Hello,

We build field robots for wine growers and need a tracked carrier that drives itself between vine rows with a lidar. It carries crates and tows light tools. We plan ten a year.

The rows and gates allow 1.1 m of length and 700 mm of width. Foliage wires limit the height to 1 m. People load it by hand, so the deck should be no higher than 400 mm. Payload is 80 kg, usually in a crate 400 x 300 mm and 300 mm high, strapped down. We want the robot itself at 76 kg, ready to run.

It should do 4 km/h, turn on the spot and climb 20 degrees laden, with 1,000 W of drive power. If the power goes on that slope, it must stay put. It should run for two hours on a charge from our 24 V, 10 A lead-acid chargers. Tools hang on a 20 mm hitch pin and press down on it with up to 500 N.

The lidar is one we already stock: a 100 mm round base with a central 1/4-20 thread and two 4 mm pin holes 88.9 mm apart. It needs a free view all round, also over the crate. We also want camera views ahead, to both sides and down onto the load. Branches and people will push against whatever carries the sensors, so allow 300 N there.

It works in dust, rain and mud and gets hosed down: IP65. There must be a stop button on the machine and a wireless one.

We are six people in a sheet-metal and machining shop, with one welder. We can't make moulds or dies for this product. Growers change worn tracks themselves with hand tools, so that has to work without taking the drive apart.

Regards,
Head of production

## Design

**What the ground asks of the drives**

The target mass plus payload is 156 kg, or 1,530 N. On a kerb edge one wheel station can carry all of it, so I design each station for 1,600 N. My parts budget comes out heavier than the target, at about 87 kg, so I size the drives for 167 kg, or 1,640 N.

On a 20 degree slope with 5% rolling resistance the tracks need 1,640 x (0.342 + 0.05 x 0.94) = 638 N. Each sprocket drives the track's cords at a radius of 77.5 mm, so that is 25 Nm a side. Turning on the spot is worse. With 629 mm of track on the ground, from the first road wheel to the idler, and a sideways friction of 0.9, the ground resists with 0.9 x 1,640 x 0.629 / 4 = 232 Nm. Over the 500 mm between track centres that is 464 N a side. With 41 N of rolling resistance it makes 505 N, or 39 Nm.

The 1,000 W becomes two 500 W brushless motors of 1.6 Nm at 3,000 rpm. Through a 20:1 worm at 75% efficiency each gives 24 Nm rated and 48 Nm peak. Slopes and turns therefore run above the rating and below the peak, as short-time duty limited by winding temperature. Whether that covers the longest slope stays open until it is checked against the motors' overload curve.

Motors in line with the sprockets would be simpler, but each is 176 mm long with brake and encoder. Two take 352 of the 400 mm between the tracks, which leaves 24 mm a side for reducer and bearings. The worm turns the drive through a right angle, so the motors lie lengthwise, side by side. A 20:1 worm doesn't hold a slope reliably, so each motor has a spring-applied brake. It must hold 1,640 x 0.342 / 2 x 0.0775 / 20 = 1.1 Nm.

**Keeping the track's pull off the gearbox**

A tight track at peak torque pulls a sprocket back with 1,600 N. If the sprocket sat on a shaft in the gearbox's 18 mm output, the pull would act 149 mm outside it: 238 Nm and 416 MPa. So each sprocket gets its own shaft in a milled 6061 block with two 6205 bearings, 66 mm apart. The overhang drops to 35.5 mm and the bearings see 2,460 and 860 N. The highest bending stress is 41 MPa, where the shaft steps down to 22 mm. An Oldham coupling joins shaft and gearbox, so the gearbox gives torque only and may sit 1 mm off the axis.

Gearboxes, blocks and motors all bolt to one 8 mm bulkhead. It closes the hull's front and comes out forwards as a module.

**Wheels on both sides of the frame**

A side frame inboard of the track would carry every wheel on an overhang of at least 50 mm: 80 Nm, or 472 MPa in a 12 mm axle. I put a 20 mm plate on the track's centreline instead, with a wheel disc on each side of it. If one disc takes the whole 1,600 N, its middle is 19 mm outside the bearing's middle, which gives 179 MPa in the stainless axle, against a yield of about 240 MPa. The discs stand 64 mm apart, and the track's 60 mm lugs run between them as guides.

The discs are anodised 6061. A screw clamps each to its axle's end with some 5 kN. On a road wheel that bears on 57 mm2, or 88 MPa, and a plastic disc would creep under that. The sprocket's two drums carry only the band, so they are turned from nylon.

Sprung wheels would ride better, but they add pivots and mass to a robot that is already too heavy, and it moves at only 1.1 m/s. The wheels are therefore unsprung. The idler slides through 25 mm in its fork to tension the track, pushed by an M10 jack screw.

**A dry hull that still opens**

A bolted frame with panels would have a gasket at every edge. I weld the hull from folded 2.5 mm 5052, which suits a sheet-metal shop at ten a year, and leave three large openings: lid, rear panel and bulkhead. Lid and panel squeeze 3 mm foam to 2 mm, set by a spacer at each screw. The bulkhead lies metal to metal on its flange with an O-ring in a groove, so it locates the drives and leads their heat away. Screws that pierce the shell go into closed nuts or are sealed by washers or O-rings.

The chargers settle the battery: two 12 V, 35 Ah sealed lead-acid blocks in series, 21 kg together, near mid-length. A hose leads each block's gas out through the front wall. At rating each drive draws 500 / 0.82 / 24 = 25 A and has a 40 A fuse. The stop button and the wireless receiver both act on a two-channel safety relay. It opens the contactor, disables the drives and lets the brakes close. The computer stays on.

At peak torque both tracks pull 2 x 48 / 0.0775 = 1,240 N. That would bend a 2.5 mm rear wall, so the 6 mm tow eye spans the full 300 mm and is welded to the side walls. Two gussets lead the 500 N down to the floor.

**Seeing over the crate**

The deck is 3 mm sheet on two angle rails along the hull. A 400 mm crate set crosswise reaches over both rails, and four of the rail screws are eye bolts for its straps.

One central mast would take 300 N x 315 mm = 95 Nm at the deck, which puts 4,700 N on a single M8 screw 20 mm from the post's edge. Two posts of 40 x 40 profile halve that to 2,360 N each for a push in the middle, and make a gantry that also carries the side cameras. The sensor box hangs on the crossbar's front, with the lidar on top, the forward camera in its front and a panoramic camera below, over the deck. A crate stands ahead of the panoramic camera and hides its own top from it. The forward camera sits 89 mm above the crate, so it has a 180 degree fisheye lens and looks down onto the load as well.

**Putting it together, and changing a track**

The hull is welded and coated first. The side frames are joined by two cross members, and the hull sits on these, located by two pegs. Electronics go in from above, then the drive module from the front. The tracks slide on sideways over the inner discs, and the outer discs and drums close them in. A grower jacks that side up, slackens the idler, takes off the outer discs, cap and drum, and slides the track off. The deck comes off forwards with the whole gantry, after its screws and two plugs.

**Against the brief**

- Length 1,000 of 1,100 mm, width 600 of 700 mm, height 831 of 1,000 mm, deck 345 of 400 mm: met.
- Mass 76 kg: missed, at an estimated 87 kg. Lead-acid blocks and solid running gear are the main causes. The laden weight is then 2% over the 1,600 N that I used for one wheel. Lithium blocks would save most of the 11 kg but need other chargers, so the buyer must say before release: are they worth it, or will 87 kg do?
- Payload 80 kg: met for a crate that reaches over the rails. Even all 785 N on one rail's edge puts only 785 x 47 / 450 = 82 MPa in its 3 mm leg, which yields at about 170 MPa. A load on the deck's middle alone bows the sheet through its 0.5 mm gap onto the lid. For such loads the deck still needs ribs from rail to rail.
- 4 km/h: met. That is 137 rpm at the sprocket, and the motors allow 150.
- 1,000 W of drive power: met.
- 20 degrees laden, and turning on the spot on the level: within peak torque, above the rating. Turning on the spot on that slope would ask about 59 Nm, well over the peak, so it has to turn there in a wider curve; the buyer must say if there is room. How long the motors stand it is to be tested, as is the brakes' hold.
- Two hours: to be tested. 840 Wh leaves at most 420 W on average, and lead-acid gives less at that rate. Laden on the level, driving takes about 150 W and the electronics up to 134 W, so the average with slopes has to be worked out, and may call for larger blocks.
- Charger: met, through a 15 A socket.
- Hitch: the 25 mm hole takes the 20 mm pin. The 500 N is to be tested on the welded hull.
- Lidar: fits, and its window starts 434 mm above the deck, clear of the 300 mm crate. Met.
- Cameras: the views ahead and to both sides are met, though the crate hides the ground from the forward camera up to about 2.3 m ahead of it, or more when it stands further forward. The view down onto the load is met too. The panoramic camera hangs 201 mm above the deck, so it shows low loads, but of the 300 mm crate only the rear side. The forward camera's fisheye lens shows the crate's top, except for a strip of at most 28 mm along the rear edge when the crate stands against the sensor box's front.
- People on the hidden ground ahead: missed. Someone lying there could be run over, so before release the nose must get safety-rated contactless sensors that watch the ground ahead of it and both tracks, and trip the safety relay in time. Their range has to be worked out from the stopping distance. The model still lacks these sensors.
- 300 N on the gantry: to be tested. A push in line with one post puts about 4,700 N on that post's screw. How far that bends the 3 mm deck and rail must be calculated first.
- IP65: to be tested.
- Stops: met. One button is on the rear panel. The wireless one is on the handset, which is bought as a set with the receiver.
- No moulds or dies: met if the bought tracks are a stock size, which their supplier must confirm.
- Track change without opening the drive: not shown yet. The cap's screw also clamps the sprocket's hub, which has to stay pushed home meanwhile. Nothing in the model holds it there, so the hub needs its own retainer.

Two more weak spots: the unsprung wheels pass every jolt to the hull, and a kerb of about 100 mm touches the nose plate just before the treads. The plate's lower edge must move back behind them.

design.py (build123d, millimetres) builds the pieces and their assembly, and ends with product, the parts list, where each made piece names the folder of its shop programs. Its other words: bodies: what moves as one, the first standing still; joins: how the copies of a body hold; joints: a tree, each at 0 in the pose drawn; couples: gears, screws, belts and cables; rolls: how it runs on the floor; cables: drawn only; order: each copy with the way it comes from, and how far; show: about six seconds of the product at work; along: threaded on before the wire is fixed; carries: the load of its use; yearly: how many are made in a year; spec: the ratings, loads, sizes and flows of such a product; drives: what moves each axis; tools: tool points with their payload; unit: two parts of one bought reducer or screw. Part 1 of 4:

FILE: design.py
"""2: a tracked outdoor carrier with a lidar gantry. The nose points to -x; the left side is -y."""
import math

from build123d import *


SIDES = (-1, 1)  # left, right
CLEAR = {3: 3.4, 4: 4.5, 5: 5.5, 6: 6.6, 8: 9}
PITCH = {3: 0.5, 4: 0.7, 5: 0.8, 6: 1, 8: 1.25, 10: 1.5}
CLINCH_HOLE, BLIND_HOLE = {4: 5.4, 6: 8.7}, {4: 5.4, 5: 6.4, 6: 8.8}  # for open and for closed-end (PEM type BS) clinch nuts
CSK_HEAD, WASHER_T, THICK_WASHER_T, SEAL_WASHER_T = {6: 13.44, 8: 17.92}, 1.6, {4: 1.6, 6: 3}, 1
DOWEL_PRESS, LEAD_IN, SET_HOLE = 0.02, 0.5, {4: 6, 6: 9.5, 8: 10}  # wide holes, for welded pieces that are set on assembly
DOWEL_SLIP = 0.03  # a dowel is pressed into one piece and slips into the other
EDGE_BREAK = 0.25  # on open cut edges of pieces too long to tumble
O_CORD, O_GROOVE_W, O_GROOVE_DEPTH = 1.5, 2, 1.15  # O-rings: 23% squeeze, 77% fill

# Tracks
TRACK_Y, TRACK_W = 250, 100
BAND_T, TREAD_H, TREAD_L, TREAD_TOP_L = 6, 12, 21, 17
TREAD_BLOCKS, SIPE_W, SIPE_DEPTH = 4, 5, 3
TRACK_LINKS, CORD_DEPTH = 60, 2.5
LUG_W, LUG_R, LUG_H = 60, 7.5, 9  # drive and guide lugs inside the band

# Wheels
ROAD_D, IDLER_D, SPROCKET_D, DISC_T = 94, 186, 150, 18
ROAD_X = [-291 + 120 * i for i in range(5)]
ROAD_Z = BAND_T + TREAD_H + ROAD_D / 2
IDLER = (338, BAND_T + TREAD_H + IDLER_D / 2)
ROLLER = (-26, 172)
SPROCKET = (-421, 175)
STATIONS = [*((x, ROAD_Z) for x in ROAD_X), ROLLER]
ROAD_GROOVE_R, IDLER_GROOVE_R, GROOVE_W, GROOVE_DEPTH, RIM_FILLET = 31, 70, 8, 2.5, 2
DISC_WEB, DISC_BOSS_H, DISC_BOSS_WALL, DISC_RIM, DISC_FILLET = 5.5, 2.5, 5, 3.5, 2
ROAD_BEARING, IDLER_BEARING, DRIVE_BEARING = (12, 32, 10, 18.4), (20, 42, 12, 27), (25, 52, 15, 33.6)  # bore, outside, width, inner ring
ROAD_RING, IDLER_RING = (33.7, 1.3, 1.2, -3.2, -5.4), (44.5, 1.85, 1.75, -4.1, -5.9)  # DIN 472: groove, its width, thickness, band, lugs
DRIVE_RING, SLEEVE_RING = (55, 2.15, 2, -4.7, -6.7), (36, 1.85, 1.75, 4.2, 5.8)  # DIN 472 and DIN 471
SLEEVE_HALF, BEARING_OUT, SLEEVE_D, SLEEVE_COLLAR_D, SLEEVE_PRESS = 31, 27, 38, 42, 0.06
SLEEVE_RING_PLAY, RELIEF_DEPTH, RELIEF_HALF, RELIEF_RAMP = 0.15, 0.15, 15, 3  # the bore is relieved where the press fit shrinks it
AXLE_HALF, AXLE_THREAD = TRACK_W / 2 - DISC_WEB, 18
SLIDE_D, SLIDE_NECK_D, SLIDE_NOSE_D, SLIDE_FLANGE, SLIDE_PLAY, TAKE_UP = 76, 50, 52, 16, 0.3, (-12, 13)
TENSION_X, TENSION_OFFSET, JACK_D, JACK_L, JACK_SEAT_D, JACK_SEAT_R, LOCK_D, LOCK_L = 236, 20.5, 10, 90, 10.5, 30, 6, 8  # jack screw and its lock
POST_HEAD_D, POST_HEAD_L, POST_FLATS, POST_FLAT_END, POST_PIN_D, POST_PIN_L = 28, 19, 14, 2, 14, 15

# Side frames, of precision plate within 0.1, and cross members
FRAME_T, FRAME_TOP, FRAME_BOTTOM, FRAME_FRONT, FRAME_NOSE_R = 20, 127, 49, -311, 25
FRAME_BOSS_R, FRAME_FILLET, ARM_BOTTOM, ARM_X = 26, 7, 91, 240
ROLLER_POST_W, ROLLER_POST_TOP = 48, 197
FORK_R, FORK_END = 37, 376
POCKET_W, POCKET_DEPTH, POCKET_RIM = 66, 17, 7
CROSS_X, CROSS_W, CROSS_H, CROSS_WALL = (-242, 129), 40, 20, 3
CROSS_BOLT_Y, CRUSH_D, CRUSH_HOLE, CRUSH_L = 120, 14, 14.5, CROSS_H - CROSS_WALL
PEG_D, PEG_L, PEG_PLAY = 12, 10, (0.1, 0.3)  # a peg in each cross member locates the hull and stops it sliding; play in floor and member
END_PLATE_W, END_PLATE_H, END_PLATE_T, END_SEAT, END_SCREW_X, END_SCREW_DROP, END_THREAD = 84, 28, 8, 2, 31, 14, 14
END_SEAT_SIZE = (END_PLATE_W + 0.4, 2 * END_PLATE_H)
SLIDE_GROOVE = ((SLIDE_NECK_D - SLIDE_PLAY) / 2, (FRAME_T + SLIDE_PLAY) / 2)  # radius, half width
CROSS_HALF = TRACK_Y - FRAME_T / 2 + END_SEAT - END_PLATE_T
SKID_L, SKID_W, SKID_Y, SKID_STUDS, SKID_WEB, SKID_BORE = 325, 30, 135, (-130, 0, 130), 5, 21
SKID_X = sum(CROSS_X) / 2

# Hull; its pieces have z = 0 at the underside of the floor
HULL_Z, HULL_H, HULL_HALF, HULL_T, BEND_R = FRAME_TOP, 190, 150, 2.5, 3
HULL_FRONT, HULL_REAR, CORNER_R, SEAM_X, KNUCKLE_H = -270, 412, 15, -230, 68
FLOOR_Z = HULL_Z + HULL_T
RIM_T, RIM_W, LID_T, LID_SCREW_IN = 3, 22, 1.5, 12
FOAM_T, FOAM_FITTED, LIMITER_D, LIMITER_GRIP = 3, 2, {4: 11, 5: 12}, 0.3  # a spacer, gripped by the gasket at each screw, sets its squeeze
LID_SCREWS = [*((x, s * (HULL_HALF - LID_SCREW_IN)) for s in SIDES for x in range(-244, 387, 90)),
              *((x, y) for x in (HULL_FRONT + LID_SCREW_IN, HULL_REAR - LID_SCREW_IN) for y in (-105, -35, 35, 105))]
HOOD_HALF, HOOD_H, MOTOR_WINDOW = 135, 145, (220, 100)
CHEEK_H, CHEEK_TOP_X, CHEEK_REAR_X, CHEEK_REAR_H = 134, -286, -222, 52
TOW_Z, TOW_T, TOW_W, TOW_L, TOW_HOLE, TOW_SHOULDER = 200, 6, 2 * HULL_HALF, 74, 25, 8  # it spans the hull, and leads the pull into the side walls
GUSSET_T, GUSSET_Y, GUSSET_L, GUSSET_NOSE = 3, 25, 35, 4
GANTRY_SOCKETS, PLUG_LEAN, SOCKET_THREAD, PLUG_AXIS, PLUG_L = [(350, 277), (384, 277)], 20, 16, 30, 31  # x, z in the right wall, close under the deck
BATTERY_VENTS, VENT_THREAD, THREAD_PLAY = [(s * 115, 290) for s in SIDES], 12, 0.3  # y, z in the front wall: outlets of the batteries' gas hoses

# Drive module
GEAR_Y, GEAR_CENTRES, GEAR_FLANGE, GEAR_CASE_HALF, GEAR_HALF, GEAR_BORE, GEAR_RATIO = 62, 40, 60, 35.5, 39, 18, 20
MOTOR_SIDE, MOTOR_PILOT, MOTOR_PCD, MOTOR_FLANGE_T, MOTOR_SHAFT = 80, 70, 90, 8, 14  # 80 mm servo flange
MOTOR_L, BRAKE_L, ENCODER_L = 120, 34, 22
MOTOR_Z = SPROCKET[1] + GEAR_CENTRES
MOTOR_HOLES = [(MOTOR_PCD / 2 * math.cos(math.radians(a)), MOTOR_PCD / 2 * math.sin(math.radians(a))) for a in (45, 135, 225, 315)]
BULKHEAD_X, BULKHEAD_T, BULKHEAD_HALF, BULKHEAD_Z, BULKHEAD_H = SPROCKET[0] + GEAR_FLANGE, 8, HULL_HALF + HULL_T, 199, 184
BULKHEAD_SCREWS = [(y, v) for v in (-83, 83) for y in (-136, -68, 0, 68, 136)]
BULKHEAD_DOWELS, BULKHEAD_CORNER_R = [(s * 102, 83) for s in SIDES], 14  # the deck's rails pass over the corners
GEAR_O_RING, SCREW_O_RING, SCREW_O_SEAT = 74, 7, 10.4
FLANGE_X, FLANGE_T, FLANGE_WINDOW, FLANGE_WINDOW_V = BULKHEAD_X + BULKHEAD_T, 6, (256, 128), 3  # the bulkhead lies on it metal to metal
FLANGE_SEAL, FLANGE_CORD, FLANGE_GROOVE_W, FLANGE_GROOVE_DEPTH = (264, 139, 12), 2.5, 3.3, 1.9  # O-ring round the window: 24% squeeze, 78% fill
BLOCK_Y, BLOCK_L, BLOCK_R, BLOCK_BORE, NECK_D, NECK_GAP = 111, 60, 40, 46, 64, 1  # a neck reaches to the gearbox, another into the sprocket
BLOCK_SCREW, BLOCK_DOWEL, BLOCK_NOSE_HOLE = (9, 24), (30, 24), (28, 24)  # along the axle and up; behind the axle and along it
BLOCK_THREADS, BLOCK_DOWEL_DEPTH = {6: 16, 8: 19}, 12  # size and depth: nose, bulkhead
BEARING_YS, BEARING_SPACER_D, SEAL = (141, 207), 32, (35, 52, 7)  # two bearings carry the track's pull
COUPLING_D, COUPLING_HEAD, COUPLING_WEB, COUPLING_PLAY = 40, 12, 6, 0.3  # Oldham coupling, packed with grease: the gearbox gives torque only, and may lie 1 off the axis
TONGUE_W, TONGUE_H, TONGUE_PLAY = 10, 7, 0.06
STUB_Y, SHAFT_SHOULDER_D, HUB_BORE, SHAFT_THREAD = 38, 31, 22, 18
KEY_W, KEY_DEPTH, KEYWAY_DEPTH, KEY_L, HUB_KEY_Y = 6, 3.5, 2.8, 40, 248  # DIN 6885
HUB_D, HUB_END, HUB_FLANGE_D, HUB_FLANGE_T, HUB_SEAT_D, HUB_COUNTERBORE = SEAL[0], 272, 68, 6, 11, 9.5
TEETH, TOOTH_T, TOOTH_PLAY, TOOTH_FLARE, TOOTH_TIP_R, DRUM_PCD = 14, 20, 0.8, 20, 2.5, 54
MUD_HOLE, MUD_PCD = 14, 110  # one under each tooth
DRUM_BOSS_D, DRUM_RECESS_D, DRUM_RECESS, DRUM_SEAT_D, DRUM_COUNTERBORE, HUB_CAP_T = 88, 76, 13.2, 13, 21.5, 4
INNER_BOSS_D, INNER_PCD = 104, 86
DRUM_POCKET_R, DRUM_POCKET_DEPTH = 67, 10  # in the drums' backs, from the boss outward
HUB_SCREWS, HUB_Y, HUB_FACE = 6, BEARING_YS[1] + DRIVE_BEARING[2], TRACK_Y - TOOTH_T / 2
NECK_ENDS = (GEAR_Y + GEAR_CASE_HALF + FOAM_FITTED, HUB_FACE - HUB_FLANGE_T - NECK_GAP)
STUB_FACE = GEAR_Y + GEAR_HALF + COUPLING_HEAD
SHAFT_Y = STUB_FACE + COUPLING_WEB + 2 * COUPLING_PLAY

# Deck and nose
DECK_Z, DECK_T, DECK_HALF, DECK_REAR, DECK_CORNER_R, DECK_SHOULDER_X = 345, 3, 270, 424, 6, -305
NOSE_HALF, NOSE_LINE = 155, [(-376, DECK_Z), (-504, 251), (-483, 94), (-375, 94)]
RAIL_LEG, RAIL_T, RAIL_L, RAIL_X, RAIL_SCREWS, RAIL_SCREW_Z = 50, 3, 630, 80, (-270, -90, 90, 270), 303
DECK_STUDS, DECK_STUD_Y, RAIL_HOLE = (-305, -150, 0, 150, 305), 168, 7.5  # along each rail
LASHING_X, LASHING_EYE = (RAIL_X + RAIL_SCREWS[0], RAIL_X + RAIL_SCREWS[2]), (15, 4, 22, 6)  # these rail screws are eye bolts for the payload's straps: collar, its height, ring, its wire
RIB_W, RIB_H, RIB_WALL = 25, 15, 2  # spreads the payload along the deck
SLIDE_STRIP = (20, 3)  # under the rib: the loosened deck slides on the lid
NOSE_SCREW = (SPROCKET[0] + BLOCK_NOSE_HOLE[0], BLOCK_Y + BLOCK_NOSE_HOLE[1])
SPACER_D, SPACER_L = 16, SPROCKET[1] - BLOCK_R - NOSE_LINE[-1][1] - DECK_T

# Gantry and sensors
PROFILE, SLOT_W, SLOT_LIP, SLOT_INNER_W, SLOT_DEPTH, CORE_D = 40, 8.2, 4.3, 20, 12.3, 6.8  # T-slot profile 40 x 40, slot 8
GANTRY_X, GANTRY_Y, BAR_Z, POST_THREAD, BAR_SEAT_D, BAR_SEAT_DEPTH = 330, 180, 660, 22, 11, 13.3
POST_L = BAR_Z - PROFILE / 2 - DECK_Z
POST_PLATE, POST_PLATE_T = (44, 40), 8  # backs the rail under each post
RISER, RISER_HOLE, SLOT_COVER = (367, 183), 24, (435, 505)  # cable way behind the right post, which passes the leads' plugs, and the strip that keeps them in its slot
BOX, BOX_WALL, BOX_BOTTOM, BOX_TOP = 150, 3, 611, 759
BOX_X = GANTRY_X - PROFILE / 2 - BOX / 2
COVER_LIP, COVER_STEP, COVER_T, COVER_PLAY, LID_THREAD = 3, 6, 12, 0.6, 8
LIDAR_O_RING, DOME_O_RING, FLOOR_SEAT_D, FLOOR_SEAT, LIDAR_PIN_DEPTH = 74, 84, 8, 5, 4.5
COVER_POCKETS = [(BOX, 108), (108, BOX)]  # a cross, which leaves four corner lands
TUBE_Z, TUBE_L = BOX_BOTTOM + COVER_LIP + FOAM_FITTED, BOX_TOP - BOX_BOTTOM - 2 * COVER_LIP - FOAM_FITTED  # the lid is welded on; the floor hangs from it by the pillars
BOX_PILLAR_XY, BOX_PILLAR_AF, BOX_PILLAR_L = 62, 8, BOX_TOP - BOX_BOTTOM - 2 * COVER_T
BOX_SCREW_Y, GROMMET_Y, GROMMET_HOLE, BOX_SOCKETS, BOX_VENT_Z = 22, 46, 6, [(36, 628), (-36, 628)], 715
COLLAR_D, COLLAR_H, COLLAR_BORE, COLLAR_SCREW_XY, COLLAR_THREAD = 149, 23, 130, 49.5, 12
DOME_D, DOME_H, DOME_LENS_R, DOME_SCREW_XY, PLUG_HOLE = 128, 27, 28, 25, 16
LIDAR_D, LIDAR_BASE_H, LIDAR_WINDOW_H, LIDAR_CAP_H = 100, 20, 38, 14
LIDAR_PINS, LIDAR_PLUG_X = 88.9, 26  # lidar base: 1/4-20 thread between two pins
LIDAR_SLOT, LIDAR_SLOT_DEPTH, LIDAR_SCREW_HOLE = (4 + DOWEL_SLIP, 5), 3, 7  # one pin is pressed in; the other, shut in by the lidar, stands in a slot that points at the first
EYE_Z, EYE_D, EYE_L, EYE_THREAD, LENS_D = 734, 35, 24, 20, 20
EYE_THREAD_L, EYE_O_RING, EYE_PIN_D, EYE_PIN_DROP = 9, 28, 2, 12.3  # a pin inside the O-ring keeps the camera upright
CAMERA, CAMERA_Y, CAMERA_DROP, CAMERA_SCREWS, CAMERA_PLUG_Y = (40, 75, 47), 184, 5, (169, 191), 156
BRACKET_T, BRACKET_L, BRACKET_H, BRACKET_Y, BRACKET_PLUG_HOLE = 20, 52, 25, 172, 14
VISION, VISION_Z, VISION_SCREWS = (100, 76, 40), 690, (80, 56)  # sensor computer

# Supply and electronics
BATTERY, BATTERY_X, BATTERY_GAP, BATTERY_POLE = (130, 195, 160), 26, 15, (44, 76, 15)  # U1 block
BATTERY_HANDLE, BATTERY_NIPPLE = (8, 20, 120, 14), (6, 10, 151)  # x, width, span and height; diameter, length and height
TRAY_T, TRAY_H, TRAY_PLAY, PAD_BAND, CLAMP, CLAMP_H, PILLAR_Y, PILLAR_AF = 1.5, 25, 1.5, 10, (76, 124), 15, 48, 12  # the clamp ends short of the poles, either way round
TRAY_STRIP_L = 40
CLAMP_FOAM_T, CLAMP_FOAM_FITTED = 10, 7  # takes up 2 either way in the blocks' height
TRAY = (2 * (BATTERY[0] + TRAY_PLAY + TRAY_T) + BATTERY_GAP, BATTERY[1] + 2 * (TRAY_PLAY + TRAY_T))
BATTERY_Z, PILLAR_L = FLOOR_Z + TRAY_T + FOAM_FITTED, FOAM_FITTED + BATTERY[2] + CLAMP_FOAM_FITTED
DUCT, DUCT_X, DUCT_Z = (200, 25, 40), 15, (210, 155)  # on the left wall for power, on the right one for signals
SERVO, SERVO_AT, SERVO_EARS = (96, 92, 34), (-182, GEAR_Y), 106
PC, PC_AT, PC_EARS = (110, 146, 52), (247, -41), 160
CONVERTER, CONVERTER_AT, CONVERTER_EARS, EAR_T = (74, 74, 32), (247, 89), 88, 3
SHELF_X, SHELF, SHELF_LEGS, LEG_L = 260, (164, 254), (148, 244), 60
SHELF_WINDOWS, SHELF_WINDOW = [(x, y) for x in (198, 256, 313) for y in (-55, 0, 55)], (22, 44)  # air for the computer's fins
SHELF_Z = FLOOR_Z + LEG_L
DIN_X, DIN_L, DIN_SCREW_Y, DIN_CLAMP_Y = 224, 252, 100, 121.75  # TS35 rail
BOARD_X, BOARD, BOARD_T, BOARD_LIFT = 306, (68, 170), 1.6, 10
BOARD_SCREWS = [*((x, y) for x in (-29, 29) for y in (-80, 80)), (-14, -8)]  # the fifth bears the fuses' push
BOARD_PLUGS, BOARD_PLUG_H = {  # about the board's middle; only the four 24 V outlets are alike, and no other header takes another's plug
    "inlet": (-20, -68), "computer": (20, -51), "converter": (20, -34), "router": (20, -17), "sensor box": (20, 0),
    "receiver": (15, 17), "stop": (18, 38), "watchdog": (18, 53), "reset": (18, 68), "contactor": (-14, 68), "relay": (-4, 40)}, 12
INLET_PITCH = 7.62
PANEL_Z, PANEL, PANEL_WINDOW, PANEL_SCREWS = 263, (272, 102), (234, 68), [(y, v) for v in (-43, 43) for y in (-126, -42, 42, 126)]
PANEL_X = HULL_REAR + FOAM_FITTED
PANEL_PORTS = {  # y, height over the panel's middle, thread
    "Main switch": [(-92, 0, 20)], "Stop button": [(92, 0, 22)], "Reset button": [(0, -17, 20)],
    "Ethernet port": [(27, 17, 20), (27, -17, 20)], "USB port": [(-27, 17, 20), (0, 17, 20)],
    "Charge socket": [(-54, -17, 20)], "Power outlet": [(54, -17, 20)],
    "Antenna": [(-54, 17, 12), (54, 17, 12)], "Vent": [(-27, -17, 12)]}
DIN_DEVICES = {  # y, width, length, height
    "Charge fuse": (-113.75, 8, 66, 50), "Main fuse": (-96.25, 27, 84, 62), "Logic fuse": (-78.75, 8, 66, 50), "Contactor": (-51.75, 46, 84, 68), "Drive fuses": (-11.25, 35, 66, 58),
    "Minus block": (19.75, 27, 66, 52), "Safety relay": (39.5, 12.5, 84, 70), "Stop receiver": (62.75, 34, 84, 58), "Router": (98.75, 38, 84, 70)}


# Sketch and feature helpers

def outline(corners, plane=Plane.XY):
    """A closed face through corners (x, y) or (x, y, fillet radius)."""
    points, ends, edges = [Vector(*c[:2]) for c in corners], [], []
    for k, here in enumerate(points):
        radius = corners[k][2] if len(corners[k]) > 2 else 0
        back, on = (points[k - 1] - here).normalized(), (points[(k + 1) % len(points)] - here).normalized()
        half = math.radians(back.get_angle(on)) / 2
        run = radius / math.tan(half)
        ends.append((here + back * run, here + (back + on).normalized() * (radius / math.sin(half) - radius) if radius else None, here + on * run))
    for (start, crown, end), following in zip(ends, ends[1:] + ends[:1]):
        if crown is not None:
            edges.append(Edge.make_three_point_arc(start, crown, end))
        if (following[0] - end).length > 1e-6:
            edges.append(Edge.make_line(end, following[0]))
    face = Face(Wire(edges))
    return plane * (face if face.normal_at().Z > 0 else -face)


def inside_of(line, thickness):
    """The line moved to its left by one thickness."""
    points = [Vector(*p) for p in line]
    normals = [Vector(a.Y - b.Y, b.X - a.X).normalized() for a, b in zip(points, points[1:])]
    mitres = [normals[0], *((a + b) / (1 + a.dot(b)) for a, b in zip(normals, normals[1:])), normals[-1]]
    return [((p + m * thickness).X, (p + m * thickness).Y) for p, m in zip(points, mitres)]


def folded(line, thickness, radius, plane):
    """The section of a sheet whose outer face follows a line that turns left at each bend."""
    def bent(points, r):
        return [points[0], *((*p, r) for p in points[1:-1]), points[-1]]
    return outline(bent(line, radius + thickness) + bent(inside_of(line, thickness), radius)[::-1], plane)


def turned(profile, mode=Mode.ADD):
    """Revolves a profile of (radius, z) corners about z."""
    revolve(outline(profile, Plane.XZ), Axis.Z, mode=mode)


def block(x, y, z, mode=Mode.ADD):
    """A box between the pairs x, y and z; a single number is a size about the origin."""
    spans = [sorted(v) if isinstance(v, tuple) else (-v / 2, v / 2) for v in (x, y, z)]
    with Locations(tuple(a for a, _ in spans)):
        Box(*(b - a for a, b in spans), align=Align.MIN, mode=mode)


def round_bar(d, start, end, at=((0, 0),), plane=Plane.XY, mode=Mode.ADD):
    """Cylinders along the plane's normal, from start to end."""
    with Locations(*(plane.location * Pos(u, v, (start + end) / 2) for u, v in at)):
        Cylinder(d / 2, abs(end - start), mode=mode)


def holes(d, start, end, at=((0, 0),), plane=Plane.XY):
    round_bar(d, start, end, at, plane, Mode.SUBTRACT)


def tap_drill_depth(d, depth):
    return depth + 2 * PITCH[d]


def tapped(d, face, depth, at=((0, 0),), plane=Plane.XY):
    """Blind threads from a face; depth runs along the plane's normal, or against it if negative."""
    holes(d, face, face + depth, at, plane)
    holes(round(d - PITCH[d], 1), face, face + math.copysign(tap_drill_depth(d, abs(depth)), depth), at, plane)


def countersinks(d, face, at=((0, 0),), way=-1):
    """Seats for ISO 10642 heads in a face at that z."""
    depth = (CSK_HEAD[d] - d) / 2
    with Locations(*(Pos(u, v, face) * Rot(180 * (way < 0), 0, 0) for u, v in at)):
        Cone(CSK_HEAD[d] / 2, d / 2, depth, align=(Align.CENTER, Align.CENTER, Align.MIN), mode=Mode.SUBTRACT)


def lead_ins(d, face, at=((0, 0),), way=-1):
    """Chamfers the mouths of bores in a face at that z."""
    with Locations(*(Pos(u, v, face) * Rot(180 * (way < 0), 0, 0) for u, v in at)):
        Cone(d / 2 + LEAD_IN, d / 2, LEAD_IN, align=(Align.CENTER, Align.CENTER, Align.MIN), mode=Mode.SUBTRACT)


def end_edges(body, axis=Axis.Z):
    """The edges of a body's first and last faces along an axis."""
    levels = body.faces().filter_by(axis).group_by(axis)
    return [edge for face in (*levels[0], *levels[-1]) for edge in face.edges()]


def ring_groove(inner_d, outer_d, start, end, at=((0, 0),)):
    for u, v in at:
        extrude(Pos(u, v, start) * Face(Wire.make_circle(outer_d / 2), [Wire.make_circle(inner_d / 2)]), end - start, dir=(0, 0, 1), mode=Mode.SUBTRACT)


def o_grooves(bore, at=((0, 0),)):
    """For O-rings of that bore, in a face at z = 0."""
    ring_groove(bore + O_CORD - O_GROOVE_W, bore + O_CORD + O_GROOVE_W, 0, O_GROOVE_DEPTH, at)


def hexagon(across, start, end, mode=Mode.ADD):
    corner = across / math.sqrt(3)
    extrude(outline(ring_of(corner * 2, 6), Plane.XY.offset(start)), end - start, mode=mode)


def ring_of(pcd, count, start=0):
    return [(pcd / 2 * math.cos(a), pcd / 2 * math.sin(a)) for a in (math.radians(start + 360 * k / count) for k in range(count))]


def four(w, h):
    """The corners of a rectangle about the origin."""
    return [(-w / 2, -h / 2), (w / 2, -h / 2), (w / 2, h / 2), (-w / 2, h / 2)]


def oblong(w, h, r, at=(0, 0), plane=Plane.XY):
    return outline([(at[0] + u, at[1] + v, r) for u, v in four(w, h)], plane)


ALONG_Y = Plane.XZ  # sketch x, z; the normal is -y
ALONG_X = Plane.YZ  # sketch y, z; the normal is +x


# Running gear

def track_path():
    """The band's inner face as straights and arcs: (start, end, centre, turn in degrees), anticlockwise from the sprocket's front."""
    wheels = [(Vector(*SPROCKET), SPROCKET_D / 2), (Vector(*STATIONS[0]), ROAD_D / 2), (Vector(*IDLER), IDLER_D / 2)]

    def tangent(a, ra, b, rb):
        normal = (b - a).normalized().rotate(Axis.Z, -math.degrees(math.acos((ra - rb) / (b - a).length)))
        return a + normal * ra, b + normal * rb

    crown = Vector(*ROLLER) + Vector(0, ROAD_D / 2).rotate(Axis.Z, -3.5)  # the slack run lies on the roller
    runs = [tangent(*wheels[0], *wheels[1]), tangent(*wheels[1], *wheels[2]), tangent(*wheels[2], crown, 0), tangent(crown, 0, *wheels[0])]
    front = wheels[0][0] - Vector(SPROCKET_D / 2, 0)

    def arc(start, end, centre):
        return start, end, centre, math.degrees(math.atan2((start - centre).cross(end - centre).Z, (start - centre).dot(end - centre))) % 360

    return [arc(front, runs[0][0], wheels[0][0]), (*runs[0], None, 0), arc(runs[0][1], runs[1][0], wheels[1][0]), (*runs[1], None, 0),
            arc(runs[1][1], runs[2][0], wheels[2][0]), (*runs[2], None, 0), (*runs[3], None, 0), arc(runs[3][1], front, wheels[0][0])]


def track_links():
    """Where each tread bar sits on the band's inner face, with its y pointing outward."""
    path = track_path()
    lengths = [math.radians(turn) * ((a - centre).length + CORD_DEPTH) if turn else (b - a).length for a, b, centre, turn in path]
    links = []
    for k in range(TRACK_LINKS):
        s, i = k * sum(lengths) / TRACK_LINKS, 0
        while s > lengths[i]:
            s, i = s - lengths[i], i + 1
        a, b, centre, turn = path[i]
        point = centre + (a - centre).rotate(Axis.Z, turn * s / lengths[i]) if turn else a + (b - a) * (s / lengths[i])
        outward = point - centre if turn else (b - a).rotate(Axis.Z, -90)
        links.append(Pos(point) * Rot(0, 0, math.degrees(math.atan2(outward.Y, outward.X)) - 90))
    return links


def make_track():
    inner = Wire([Edge.make_three_point_arc(a, c + (a - c).rotate(Axis.Z, turn / 2), b) if turn else Edge.make_line(a, b) for a, b, c, turn in track_path()])
    links, block_w = track_links(), (TRACK_W - (TREAD_BLOCKS - 1) * SIPE_W) / TREAD_BLOCKS
    with BuildPart() as bar:
        extrude(outline([(-TREAD_L / 2, 2), (TREAD_L / 2, 2), (TREAD_TOP_L / 2, BAND_T + TREAD_H), (-TREAD_TOP_L / 2, BAND_T + TREAD_H)]), TRACK_W / 2, both=True)
        for k in range(1, TREAD_BLOCKS):
            z = -TRACK_W / 2 + k * (block_w + SIPE_W)
            block(2 * TREAD_L, (BAND_T + TREAD_H - SIPE_DEPTH, BAND_T + TREAD_H), (z - SIPE_W, z), Mode.SUBTRACT)
    with BuildPart() as lug:
        extrude(outline([(-LUG_R, 1.5), (-LUG_R, -LUG_H, LUG_R), (LUG_R, -LUG_H, LUG_R), (LUG_R, 1.5)]), LUG_W / 2, both=True)
    with BuildPart() as track:
        extrude(Face(inner.offset_2d(BAND_T), [inner]), TRACK_W / 2, both=True)
        with Locations(*links):
            add([bar.part, lug.part])
    return track.part


def disc_profiles(d, bore):
    """The outside and the axle's seat, each from the boss up; z = 0 is the outer face, and the axle ends against the web."""
    boss, foot = bore / 2 + DISC_BOSS_WALL, -DISC_T - DISC_BOSS_H
    return ([(boss, foot), (boss, -DISC_T), (d / 2, -DISC_T, RIM_FILLET), (d / 2, 0, RIM_FILLET)],
            [(bore / 2 + 0.5, foot), (bore / 2, foot + 0.5), (bore / 2, -DISC_WEB)])


def wheel_disc(d, groove_r, bore):
    outside, seat = disc_profiles(d, bore)
    boss, rim = bore / 2 + DISC_BOSS_WALL, d / 2 - DISC_RIM
    with BuildPart() as disc:
        turned([*outside, (CLEAR[6] / 2, 0), (CLEAR[6] / 2, -DISC_WEB), *seat[::-1]])
        with Locations((0, 0, GROOVE_W / 2 - GROOVE_DEPTH)):
            Torus(groove_r, GROOVE_W / 2, mode=Mode.SUBTRACT)
        turned([(boss, -DISC_T), (rim, -DISC_T), (rim, -DISC_WEB, DISC_FILLET), (boss, -DISC_WEB, DISC_FILLET)], Mode.SUBTRACT)
        countersinks(6, 0)
    return disc.part


def make_road_wheel():
    return wheel_disc(ROAD_D, ROAD_GROOVE_R, ROAD_BEARING[0])


def make_idler_wheel():
    return wheel_disc(IDLER_D, IDLER_GROOVE_R, IDLER_BEARING[0])


def axle_profile(bearing):
    """One half, from the end inward: disc seat, k5 bearing seat, collar."""
    r, shoulder = bearing[0] / 2, BEARING_OUT - bearing[2]
    return [(r - 0.625, AXLE_HALF), (r - 0.025, AXLE_HALF - 0.6), (r - 0.025, BEARING_OUT + 0.8), (r + 0.003, BEARING_OUT + 0.3), (r + 0.003, shoulder), (r + 2, shoulder)]


def axle(bearing):
    half = [(0, AXLE_HALF), *axle_profile(bearing)]
    with BuildPart() as shaft:
        turned(half + [(r, -z) for r, z in half[::-1]])
        for end in SIDES:
            tapped(6, end * AXLE_HALF, -end * AXLE_THREAD)
    return shaft.part


def make_wheel_axle():
    return axle(ROAD_BEARING)


def make_idler_axle():
    return axle(IDLER_BEARING)


def housing_bore(bearing, ring):
    """From the mouth down: lead-in, ring groove, H7 bore for both bearings, lip."""
    r, lip = bearing[1] / 2, bearing[1] / 2 - 2.5
    return [(r + 0.5, SLEEVE_HALF), (r, SLEEVE_HALF - 0.5), (r, BEARING_OUT + ring[1]), (ring[0] / 2, BEARING_OUT + ring[1]), (ring[0] / 2, BEARING_OUT),
            (r, BEARING_OUT), (r, -BEARING_OUT), (lip, -BEARING_OUT), (lip, -SLEEVE_HALF)]


def sleeve_outside():
    r, seat = SLEEVE_D / 2, FRAME_T / 2
    return [(r - 0.7, SLEEVE_HALF), (r - 0.2, SLEEVE_HALF - 0.5), (r - 0.2, seat + 1), (r + SLEEVE_PRESS / 2, seat), (r + SLEEVE_PRESS / 2, -seat),
            (SLEEVE_COLLAR_D / 2, -seat), (SLEEVE_COLLAR_D / 2, -SLEEVE_HALF)]


SLEEVE_RING_Z = FRAME_T / 2 + SLEEVE_RING_PLAY
SLEEVE_RELIEF = [(ROAD_BEARING[1] / 2 + depth, z) for depth, z in ((0, RELIEF_HALF), (RELIEF_DEPTH, RELIEF_HALF - RELIEF_RAMP), (RELIEF_DEPTH, RELIEF_RAMP - RELIEF_HALF), (0, -RELIEF_HALF))]


def make_bearing_sleeve():
    with BuildPart() as sleeve:
        turned(sleeve_outside() + housing_bore(ROAD_BEARING, ROAD_RING)[::-1])
        turned([(0, RELIEF_HALF), *SLEEVE_RELIEF, (0, -RELIEF_HALF)], Mode.SUBTRACT)
        ring_groove(SLEEVE_RING[0], SLEEVE_COLLAR_D, SLEEVE_RING_Z, SLEEVE_RING_Z + SLEEVE_RING[1])
    return sleeve.part


SLIDE_NOSE = [(SLIDE_NOSE_D / 2 - 1, SLEEVE_HALF), (SLIDE_NOSE_D / 2, SLEEVE_HALF - 1), (SLIDE_NOSE_D / 2, SLIDE_FLANGE), (SLIDE_D / 2 - 1, SLIDE_FLANGE), (SLIDE_D / 2, SLIDE_FLANGE - 1)]


def make_idler_slide():
    r, (neck, groove) = SLIDE_D / 2, SLIDE_GROOVE
    with BuildPart() as slide:
        turned([*SLIDE_NOSE, (r, groove), (neck, groove), (neck, -groove), (r, -groove), (r, -SLEEVE_HALF),
                *housing_bore(IDLER_BEARING, IDLER_RING)[::-1]])
        holes(JACK_SEAT_D, -r, -JACK_SEAT_R, [(0, -TENSION_OFFSET)], ALONG_X)  # the jack screw's tip bears here, and keeps the slide from turning
    return slide.part


def post_profile():
    """z = 0 is the frame's inner face; the pin slips into the frame, where the jack screw holds it."""
    pin = POST_PIN_D / 2 - 0.04
    return [(pin - 0.6, POST_PIN_L - 0.5), (pin, POST_PIN_L - 1.5), (pin, 0), (POST_HEAD_D / 2, 0), (POST_HEAD_D / 2, -POST_HEAD_L)]


def make_tension_post():
    with BuildPart() as post:
        turned([(0, POST_PIN_L - 0.5), *post_profile(), (0, -POST_HEAD_L)])
        for s in SIDES:
            block((s * POST_FLATS / 2, s * POST_HEAD_D), POST_HEAD_D, (-POST_HEAD_L, -POST_FLAT_END), Mode.SUBTRACT)
        holes(JACK_D, -POST_HEAD_D, POST_HEAD_D, [(0, FRAME_T / 2 - TENSION_OFFSET)], ALONG_X)
        holes(LOCK_D, -POST_HEAD_D, 0, [(0, FRAME_T / 2 - TENSION_OFFSET)], ALONG_Y)
    return post.part


def frame_pockets():
    """Middle, width and height of each lightening pocket; those under a cross member are lower."""
    pockets = []
    for a, b in zip(ROAD_X, ROAD_X[1:]):
        x, low = (a + b) / 2, FRAME_BOTTOM + POCKET_RIM
        high = FRAME_TOP - POCKET_RIM - END_PLATE_H * any(a < c < b for c in CROSS_X)
        pockets.append(((x, (low + high) / 2), POCKET_W, high - low))
    return pockets


def end_screws():
    return [(x + s * END_SCREW_X, FRAME_TOP - END_SCREW_DROP) for x in CROSS_X for s in SIDES]


def frame_outline():
    root, half = IDLER[0] + TAKE_UP[0], ROLLER_POST_W / 2
    with BuildSketch() as side:
        add(outline([(FRAME_FRONT, ROAD_Z), (ROAD_X[0], FRAME_BOTTOM), (ROAD_X[-1], FRAME_BOTTOM), (ARM_X, ARM_BOTTOM), (root, ARM_BOTTOM), (root, FRAME_TOP),
                     (ROLLER[0] + half, FRAME_TOP), (ROLLER[0] + half, ROLLER_POST_TOP, 12), (ROLLER[0] - half, ROLLER_POST_TOP, 12), (ROLLER[0] - half, FRAME_TOP),
                     (FRAME_FRONT, FRAME_TOP, FRAME_NOSE_R)]))
        with Locations(*STATIONS[:-1]):
            Circle(FRAME_BOSS_R)
        add(outline([(root - FORK_R, IDLER[1] - FORK_R, FORK_R), (FORK_END, IDLER[1] - FORK_R, 6), (FORK_END, IDLER[1] + FORK_R, 6), (root - FORK_R, IDLER[1] + FORK_R, FORK_R)]))
        fillet([v for v in side.vertices() if sum(side.sketch.is_inside(Vector(v) + Vector(*p) * 0.1) for p in ring_of(2, 36, 3)) > 19], FRAME_FILLET)
        with Locations((root + FORK_R, IDLER[1])):
            SlotCenterToCenter(2 * FORK_R, SLIDE_NECK_D, mode=Mode.SUBTRACT)
        chamfer([v for v in side.vertices() if v.X > FORK_END - 0.1 and abs(v.Y - IDLER[1]) < SLIDE_NECK_D / 2 + 0.1], 1.5)
    return side.face()


def make_right_frame():
    """Drawn in side view, with the inner face on top."""
    top = FRAME_T / 2
    with BuildPart() as frame:
        extrude(frame_outline(), top, both=True)
        for at, w, h in frame_pockets():
            extrude(oblong(w, h, FRAME_FILLET, at, Plane.XY.offset(top)), -POCKET_DEPTH, mode=Mode.SUBTRACT)
        chamfer(end_edges(frame), EDGE_BREAK)
        holes(SLEEVE_D, -top, top, STATIONS)
        lead_ins(SLEEVE_D, top, STATIONS)
        for x in CROSS_X:  # seats that locate the cross members
            extrude(oblong(*END_SEAT_SIZE, FRAME_FILLET, (x, FRAME_TOP), Plane.XY.offset(top)), -END_SEAT, mode=Mode.SUBTRACT)
        tapped(8, top - END_SEAT, -END_THREAD, end_screws())
        holes(POST_PIN_D, top - POST_PIN_L - 1, top, [(TENSION_X, IDLER[1])])
    return frame.part


def make_left_frame():
    with BuildPart() as frame:
        add(make_right_frame())
        mirror(about=Plane.XY, mode=Mode.REPLACE)
    return frame.part


def make_cross_member():
    with BuildPart() as member:
        extrude(oblong(CROSS_W, CROSS_H, 0, plane=ALONG_Y), CROSS_HALF, both=True)
        extrude(oblong(CROSS_W - 2 * CROSS_WALL, CROSS_H - 2 * CROSS_WALL, 0, plane=ALONG_Y), CROSS_HALF, both=True, mode=Mode.SUBTRACT)
        holes(CLEAR[8], 0, CROSS_H, [(0, s * CROSS_BOLT_Y) for s in SIDES])
        holes(PEG_D + PEG_PLAY[1], 0, CROSS_H)
        holes(CRUSH_HOLE, -CROSS_H, 0, [(0, s * CROSS_BOLT_Y) for s in SIDES])
    return member.part


def make_crush_sleeve():
    return make_ring(CLEAR[8], CRUSH_D, CRUSH_L)


PEG_PROFILE = [(PEG_D / 2 - 1.5, -PEG_L), (PEG_D / 2, 3 - PEG_L), (PEG_D / 2, -1.5), (PEG_D / 2 - 1.5, 0)]  # lead-in, and chamfer for the weld


def make_hull_peg():
    """z = 0 is flush with the top of the floor."""
    with BuildPart() as peg:
        turned([(0, -PEG_L), *PEG_PROFILE, (0, 0)])
    return peg.part


def make_end_plate():
    w = END_PLATE_W / 2
    with BuildPart() as plate:
        extrude(outline([(-w, 0, 3), (-w, -END_PLATE_H, 8), (w, -END_PLATE_H, 8), (w, 0, 3)]), END_PLATE_T)
        holes(CLEAR[8], 0, END_PLATE_T, [(s * END_SCREW_X, -END_SCREW_DROP) for s in SIDES])
    return plate.part


def make_skid():
    studs = [(x, 0) for x in SKID_STUDS]
    with BuildPart() as skid:
        block(SKID_L, SKID_W, (-CROSS_H, 0))
        holes(SET_HOLE[6], -CROSS_H, 0, studs)
        holes(SKID_BORE, -CROSS_H, -SKID_WEB, studs)
    return skid.part


# Hull

def floor_fixings():
    """By what they hold: weld studs for skids and units, sealed screws for the rest."""
    return {"cross": [(x, s * CROSS_BOLT_Y) for x in CROSS_X for s in SIDES],
            "skid": [(SKID_X + x, s * SKID_Y) for s in SIDES for x in SKID_STUDS],
            "battery": [(BATTERY_X, s * PILLAR_Y) for s in SIDES],
            "units": [*((SERVO_AT[0], s * SERVO_AT[1] + e * SERVO_EARS / 2) for s in SIDES for e in SIDES), *((PC_AT[0], PC_AT[1] + e * PC_EARS / 2) for e in SIDES),
                      *((CONVERTER_AT[0] + e * CONVERTER_EARS / 2, CONVERTER_AT[1]) for e in SIDES)],
            "shelf": [(SHELF_X + x, y) for x, y in four(*SHELF_LEGS)]}


TUB_END = [(HULL_REAR - KNUCKLE_H + BEND_R + HULL_T, BEND_R + HULL_T), (HULL_REAR, KNUCKLE_H), (HULL_REAR, HULL_H)]  # a wall's rear edge, from the bend up


def tub_blank():
    corner, at, relief = BEND_R + HULL_T, floor_fixings(), HULL_T
    with BuildPart() as tub:
        extrude(folded([(-HULL_HALF, HULL_H), (-HULL_HALF, 0), (HULL_HALF, 0), (HULL_HALF, HULL_H)], HULL_T, BEND_R, ALONG_X.offset(SEAM_X)), HULL_REAR - SEAM_X)
        extrude(outline([(TUB_END[0][0], 0), (HULL_REAR, 0), TUB_END[1], TUB_END[0]], ALONG_Y), HULL_HALF, both=True, mode=Mode.SUBTRACT)
        block((FLANGE_X + FLANGE_T, SEAM_X - relief), 2 * HULL_HALF, (0, HULL_T))  # the floor runs on under the motors
        block((SEAM_X - relief, SEAM_X), 2 * (HULL_HALF - corner), (0, HULL_T))
        holes(CLEAR[8], 0, HULL_T, at["cross"])
        holes(PEG_D + PEG_PLAY[0], 0, HULL_T, [(x, 0) for x in CROSS_X])
        holes(CLEAR[6], 0, HULL_T, at["battery"])
        holes(CLEAR[4], 0, HULL_T, at["shelf"])
        holes(6, 0, HULL_T, [(HULL_FRONT - 20, s * (HOOD_HALF + HULL_HALF) / 2) for s in SIDES])  # drains beside the hood
        holes(BLIND_HOLE[6], -HULL_HALF, HULL_HALF, [(RAIL_X + x, RAIL_SCREW_Z - HULL_Z) for x in RAIL_SCREWS], ALONG_Y)
        holes(SOCKET_THREAD + THREAD_PLAY, -HULL_HALF, 0, [(x, z - HULL_Z) for x, z in GANTRY_SOCKETS], ALONG_Y)
    return tub.part


def make_tub():
    """The outer edges of its rear end are broken; its other cut edges lie in seams."""
    with BuildPart() as tub:
        add(tub_blank())
        floor_end = tub.faces().filter_by(Axis.X).group_by(Axis.X)[-2][0]
        chamfer(floor_end.edges().sort_by(Axis.Z)[0], EDGE_BREAK)
        for s in SIDES:  # up the slope, then up the rear
            for start, end in zip(TUB_END, TUB_END[1:]):
                a, b = (Vector(x, s * HULL_HALF, z) for x, z in (start, end))
                extrude(outline(ring_of(2 * EDGE_BREAK, 4), Plane(a, (0, 1, 0), b - a)), (b - a).length, mode=Mode.SUBTRACT)
    return tub.part


def make_front_wall():
    with BuildPart() as wall:
        line = [(SEAM_X, HULL_HALF), (HULL_FRONT, HULL_HALF), (HULL_FRONT, -HULL_HALF), (SEAM_X, -HULL_HALF)]
        extrude(folded(line, HULL_T, CORNER_R - HULL_T, Plane.XY.offset(HULL_T)), HULL_H - HULL_T)
        extrude(oblong(*MOTOR_WINDOW, 8, (0, MOTOR_Z + 2 - HULL_Z), ALONG_X.offset(HULL_FRONT)), HULL_T, mode=Mode.SUBTRACT)
        holes(VENT_THREAD + THREAD_PLAY, HULL_FRONT, HULL_FRONT + HULL_T, [(y, z - HULL_Z) for y, z in BATTERY_VENTS], ALONG_X)
    return wall.part


def make_rear_wall():
    foot, half, level = HULL_REAR - KNUCKLE_H + HULL_T, HULL_HALF - HULL_T, PANEL_Z - HULL_Z
    slope = Plane((foot, 0, HULL_T), (0, 1, 0), (1, 0, -1))
    with BuildPart() as wall:
        extrude(folded([(foot, HULL_T), (HULL_REAR, KNUCKLE_H), (HULL_REAR, HULL_H)], HULL_T, BEND_R, ALONG_Y), half, both=True)
        for s in SIDES:  # clears the tub's bends
            extrude(outline([(s * half, 0), (s * (half - 3), 0), (s * half, 4)], slope), -HULL_T, mode=Mode.SUBTRACT)
        extrude(oblong(*PANEL_WINDOW, 5, (0, level), ALONG_X.offset(HULL_REAR)), -HULL_T, mode=Mode.SUBTRACT)
        holes(BLIND_HOLE[4], HULL_REAR - HULL_T, HULL_REAR, [(y, level + v) for y, v in PANEL_SCREWS], ALONG_X)
    return wall.part


def make_motor_hood():
    with BuildPart() as hood:
        line = [(HOOD_HALF, HULL_T), (HOOD_HALF, HOOD_H), (-HOOD_HALF, HOOD_H), (-HOOD_HALF, HULL_T)]
        extrude(folded(line, HULL_T, BEND_R, ALONG_X.offset(FLANGE_X + FLANGE_T)), HULL_FRONT - FLANGE_X - FLANGE_T)
    return hood.part


def make_cheek():
    front = FLANGE_X + FLANGE_T
    with BuildPart() as cheek:
        extrude(outline([(front, 0), (CHEEK_REAR_X, 0), (CHEEK_REAR_X, CHEEK_REAR_H, 10), (CHEEK_TOP_X, CHEEK_H, 10), (front, CHEEK_H)]), HULL_T / 2, both=True)
    return cheek.part


def bulkhead_sheet(thickness, hole, window):
    with BuildPart() as sheet:
        extrude(oblong(2 * BULKHEAD_HALF, BULKHEAD_H, BULKHEAD_CORNER_R), thickness)
        holes(hole, 0, thickness, BULKHEAD_SCREWS)
        if window:
            extrude(oblong(*FLANGE_WINDOW, 8, (0, FLANGE_WINDOW_V)), thickness, mode=Mode.SUBTRACT)
    return sheet.part


def flange_blank():
    return bulkhead_sheet(FLANGE_T, CLINCH_HOLE[6], True)


def make_drive_flange():
    with BuildPart() as flange:
        add(flange_blank())
        chamfer([edge for face in flange.faces().filter_by(Axis.Z) for edge in face.outer_wire().edges()], EDGE_BREAK)
        holes(6 - DOWEL_PRESS, 0, FLANGE_T, BULKHEAD_DOWELS)
    return flange.part


def hull_plan(inset, rear_r):
    front, rear, half = HULL_FRONT + inset, HULL_REAR - inset, HULL_HALF - inset
    r = max(CORNER_R - inset, rear_r)
    return outline([(front, -half, r), (rear, -half, rear_r), (rear, half, rear_r), (front, half, r)])


def lid_sheet(thickness, inset, hole, window):
    with BuildPart() as sheet:
        extrude(hull_plan(inset, 1 + 2 * inset), thickness)
        holes(hole, 0, thickness, LID_SCREWS)
        if window:
            extrude(hull_plan(RIM_W, 3), thickness, mode=Mode.SUBTRACT)
    return sheet.part


def make_rim():
    return lid_sheet(RIM_T, 0, BLIND_HOLE[5], True)


def make_lid_gasket():
    return lid_sheet(FOAM_T, 1, LIMITER_D[5] - LIMITER_GRIP, True)


def make_lid():
    return lid_sheet(LID_T, 1, CLEAR[5], False)


def make_tow_eye():
    with BuildPart() as eye:
        with BuildSketch():
            with BuildLine():
                Polyline((TOW_SHOULDER, -TOW_W / 2), (0, -TOW_W / 2), (0, TOW_W / 2), (TOW_SHOULDER, TOW_W / 2))
                CenterArc((TOW_L - TOW_HOLE, 0), TOW_HOLE, -90, 180)
            make_hull()
        extrude(amount=TOW_T)
        holes(TOW_HOLE, 0, TOW_T, [(TOW_L - TOW_HOLE, 0)])
    return eye.part


def make_tow_gusset():
    """Under the tow eye, and down the rear wall's slope to the floor's end, which takes its thrust; the origin is where eye and wall meet."""
    floor, (floor_end, rise) = HULL_Z - TOW_Z, TUB_END[0]
    heel = floor_end - HULL_REAR
    with BuildPart() as gusset:
        extrude(outline([(0, 0), (0, floor + KNUCKLE_H, BEND_R + HULL_T), (heel, floor + rise), (heel, floor), (heel + GUSSET_NOSE, floor, 2),
                         (GUSSET_L, -GUSSET_NOSE, 2), (GUSSET_L, 0)]), GUSSET_T / 2, both=True)
    return gusset.part


def make_rear_panel():
    with BuildPart() as panel:
        extrude(oblong(*PANEL, 6), HULL_T)
        holes(CLEAR[4], 0, HULL_T, PANEL_SCREWS)
        for y, v, d in sum(PANEL_PORTS.values(), []):
            holes(d + THREAD_PLAY, 0, HULL_T, [(y, v)])
    return panel.part


def make_panel_gasket():
    with BuildPart() as gasket:
        extrude(oblong(*PANEL, 6), FOAM_T)
        extrude(oblong(*PANEL_WINDOW, 5), FOAM_T, mode=Mode.SUBTRACT)
        holes(LIMITER_D[4] - LIMITER_GRIP, 0, FOAM_T, PANEL_SCREWS)
    return gasket.part

# Drive module

def bulkhead_holes():
    """Places on the bulkhead, as (y, height over its middle)."""
    axle_v, motor_v = SPROCKET[1] - BULKHEAD_Z, MOTOR_Z - BULKHEAD_Z
    return {"pilots": [(s * GEAR_Y, motor_v) for s in SIDES],
            "motor": [(s * GEAR_Y + u, motor_v + v) for s in SIDES for u, v in MOTOR_HOLES],
            "block": [(s * (BLOCK_Y + BLOCK_SCREW[0]), axle_v + e * BLOCK_SCREW[1]) for s in SIDES for e in SIDES],
            "dowels": [(s * (BLOCK_Y + BLOCK_DOWEL[0]), axle_v + e * BLOCK_DOWEL[1]) for s in SIDES for e in SIDES]}


def bulkhead_blank(pilot):
    at = bulkhead_holes()
    with BuildPart() as plate:
        add(bulkhead_sheet(BULKHEAD_T, CLEAR[6], False))
        holes(pilot, 0, BULKHEAD_T, at["pilots"])
        holes(CLEAR[6], 0, BULKHEAD_T, at["motor"])
        holes(CLEAR[8], 0, BULKHEAD_T, at["block"])
    return plate.part


def flange_seal_line(offset=0):
    w, h, r = FLANGE_SEAL
    return oblong(w + 2 * offset, h + 2 * offset, r + offset, (0, FLANGE_WINDOW_V))


def make_bulkhead():
    """z = 0 is the front face."""
    at = bulkhead_holes()
    with BuildPart() as plate:
        add(bulkhead_blank(MOTOR_PILOT))
        lead_ins(MOTOR_PILOT, 0, at["pilots"], 1)
        holes(6 + DOWEL_SLIP, 0, BULKHEAD_T, at["dowels"] + BULKHEAD_DOWELS)
        o_grooves(GEAR_O_RING, at["pilots"])
        holes(SCREW_O_SEAT, 0, O_GROOVE_DEPTH, at["motor"])
        groove = flange_seal_line(FLANGE_GROOVE_W / 2) - flange_seal_line(-FLANGE_GROOVE_W / 2)
        extrude(Pos(0, 0, BULKHEAD_T) * groove, -FLANGE_GROOVE_DEPTH, mode=Mode.SUBTRACT)
    return plate.part


def block_outline():
    return outline([(GEAR_FLANGE, -BLOCK_R), (GEAR_FLANGE, BLOCK_R), (-BLOCK_R, BLOCK_R, BLOCK_R), (-BLOCK_R, -BLOCK_R, BLOCK_R)])


def make_axle_block():
    """z is the distance from the robot's middle."""
    inner, outer = NECK_ENDS
    with BuildPart() as body:
        extrude(Pos(0, 0, BLOCK_Y) * block_outline(), BLOCK_L)
        round_bar(NECK_D, inner, outer)
        holes(BLOCK_BORE, inner, outer)
        holes(DRIVE_BEARING[1], BEARING_YS[0], outer)
        holes(DRIVE_RING[0], HUB_Y, HUB_Y + DRIVE_RING[1])
        lead_ins(DRIVE_BEARING[1], outer)
        tapped(8, GEAR_FLANGE, -BLOCK_THREADS[8], [(e * BLOCK_SCREW[1], BLOCK_Y + BLOCK_SCREW[0]) for e in SIDES], ALONG_X)
        holes(6 - DOWEL_PRESS, GEAR_FLANGE - BLOCK_DOWEL_DEPTH, GEAR_FLANGE, [(e * BLOCK_DOWEL[1], BLOCK_Y + BLOCK_DOWEL[0]) for e in SIDES], ALONG_X)
        for e in SIDES:  # for the nose, whichever side is down
            tapped(6, e * BLOCK_R, -e * BLOCK_THREADS[6], [(BLOCK_NOSE_HOLE[0], BLOCK_Y + BLOCK_NOSE_HOLE[1])], ALONG_Y)
    return body.part


def make_block_gasket():
    """Shuts the coupling's room against the gearbox."""
    return make_ring(BLOCK_BORE, NECK_D, FOAM_T)


def keyway(d, middle):
    extrude(oblong(KEY_W, KEY_L, KEY_W / 2, (0, middle), ALONG_X.offset(d / 2 - KEY_DEPTH)), KEY_DEPTH, mode=Mode.SUBTRACT)


def stub_profile():
    """From the free end to the head; z is the distance from the robot's middle."""
    seat, shoulder = GEAR_BORE / 2 - 0.01, STUB_FACE - COUPLING_HEAD
    return [(seat - 1, STUB_Y), (seat, STUB_Y + 1), (seat, shoulder), (COUPLING_D / 2, shoulder)]


def make_stub_shaft():
    with BuildPart() as stub:
        turned([(0, STUB_Y), *stub_profile(), (COUPLING_D / 2, STUB_FACE), (0, STUB_FACE)])
        keyway(GEAR_BORE, GEAR_Y)
        block(TONGUE_W, 2 * COUPLING_D, (STUB_FACE - TONGUE_H, STUB_FACE), Mode.SUBTRACT)
    return stub.part


def make_coupling_disc():
    """A tongue on each face, square to the other."""
    half, tongue = COUPLING_WEB / 2, TONGUE_W - TONGUE_PLAY
    with BuildPart() as disc:
        round_bar(COUPLING_D, -half - TONGUE_H, half + TONGUE_H)
        for s in SIDES:
            block((s * tongue / 2, s * COUPLING_D), 2 * COUPLING_D, (-half - TONGUE_H, -half), Mode.SUBTRACT)
            block(2 * COUPLING_D, (s * tongue / 2, s * COUPLING_D), (half, half + TONGUE_H), Mode.SUBTRACT)
    return disc.part


SHAFT_SEAT_R = DRIVE_BEARING[0] / 2 + 0.004
SHAFT_RELIEF = [(SHAFT_SEAT_R - depth, z) for depth, z in ((0, BEARING_YS[1] - 2), (RELIEF_DEPTH, BEARING_YS[1] - 2 - RELIEF_RAMP),
                                                           (RELIEF_DEPTH, BEARING_YS[0] + DRIVE_BEARING[2] + 2 + RELIEF_RAMP), (0, BEARING_YS[0] + DRIVE_BEARING[2] + 2))]


def shaft_profile():
    """From the free end to the head: hub seat, k5 bearing seats, shoulder; z is the distance from the robot's middle."""
    hub, end, head = HUB_BORE / 2 - 0.01, HUB_END - 0.5, SHAFT_Y + COUPLING_HEAD
    return [(hub - 0.5, end), (hub, end - 0.5), (hub, HUB_Y + 1), (SHAFT_SEAT_R, HUB_Y - 1), (SHAFT_SEAT_R, BEARING_YS[0]),
            (SHAFT_SHOULDER_D / 2, BEARING_YS[0]), (SHAFT_SHOULDER_D / 2, head), (COUPLING_D / 2, head)]


def make_drive_shaft():
    profile = shaft_profile()
    with BuildPart() as shaft:
        turned([(0, profile[0][1]), *profile, (COUPLING_D / 2, SHAFT_Y), (0, SHAFT_Y)])
        turned([*SHAFT_RELIEF, (COUPLING_D, SHAFT_RELIEF[-1][1]), (COUPLING_D, SHAFT_RELIEF[0][1])], Mode.SUBTRACT)
        keyway(HUB_BORE, HUB_KEY_Y)
        block(2 * COUPLING_D, TONGUE_W, (SHAFT_Y, SHAFT_Y + TONGUE_H), Mode.SUBTRACT)
        tapped(8, profile[0][1], -SHAFT_THREAD)
    return shaft.part


BEARING_SPACER = (DRIVE_BEARING[0] + 0.2, BEARING_SPACER_D, BEARING_YS[1] - BEARING_YS[0] - DRIVE_BEARING[2])


def make_bearing_spacer():
    return make_ring(*BEARING_SPACER)


def hub_profiles():
    """Each up to the flange's rim: from the nose, which clamps the bearings, over the seal's land; and from the outer end, over the sprocket's pilot."""
    r, back = HUB_D / 2 - 0.02, HUB_FACE - HUB_FLANGE_T
    return ([(BEARING_SPACER_D / 2, HUB_Y), (r, HUB_Y + 3), (r, back), (HUB_FLANGE_D / 2, back)],
            [(r - 0.5, HUB_END), (r, HUB_END - 1), (r, HUB_FACE), (HUB_FLANGE_D / 2, HUB_FACE)])


HUB_INSIDE = [(HUB_BORE / 2 + 1, HUB_Y), (HUB_BORE / 2, HUB_Y + 1.5), (HUB_BORE / 2, HUB_END)]


def hub_screws():
    return ring_of(DRUM_PCD, HUB_SCREWS, 180 / HUB_SCREWS)


def make_sprocket_hub():
    """z is the distance from the robot's middle."""
    inner, outer = hub_profiles()
    with BuildPart() as hub:
        turned([*inner, *outer[::-1], *HUB_INSIDE[::-1]])
        block((0, HUB_BORE / 2 + KEYWAY_DEPTH), KEY_W, (HUB_Y, HUB_END), Mode.SUBTRACT)
        holes(6, HUB_FACE - HUB_FLANGE_T, HUB_FACE, hub_screws())
    return hub.part


def sprocket_outline():
    """Round-bottomed gaps for the track's lugs, with flared flanks; the band lies on the drums, just clear of the tips."""
    gap, flare, tip = LUG_R + TOOTH_PLAY, math.radians(TOOTH_FLARE), SPROCKET_D / 2 - 0.4
    apex = SPROCKET_D / 2 - LUG_H + LUG_R - gap / math.sin(flare)
    mouth, corners = (tip - apex) * math.tan(flare), []
    for c, s in ring_of(2, TEETH):
        corners += [(x * c - y * s, x * s + y * c, r) for x, y, r in ((tip, -mouth, TOOTH_TIP_R), (apex, 0, gap), (tip, mouth, TOOTH_TIP_R))]
    return outline(corners)


def drum_threads():
    """For the outer drum, and for the inner one."""
    return ring_of(DRUM_PCD, 3) + ring_of(INNER_PCD, 3, 180)
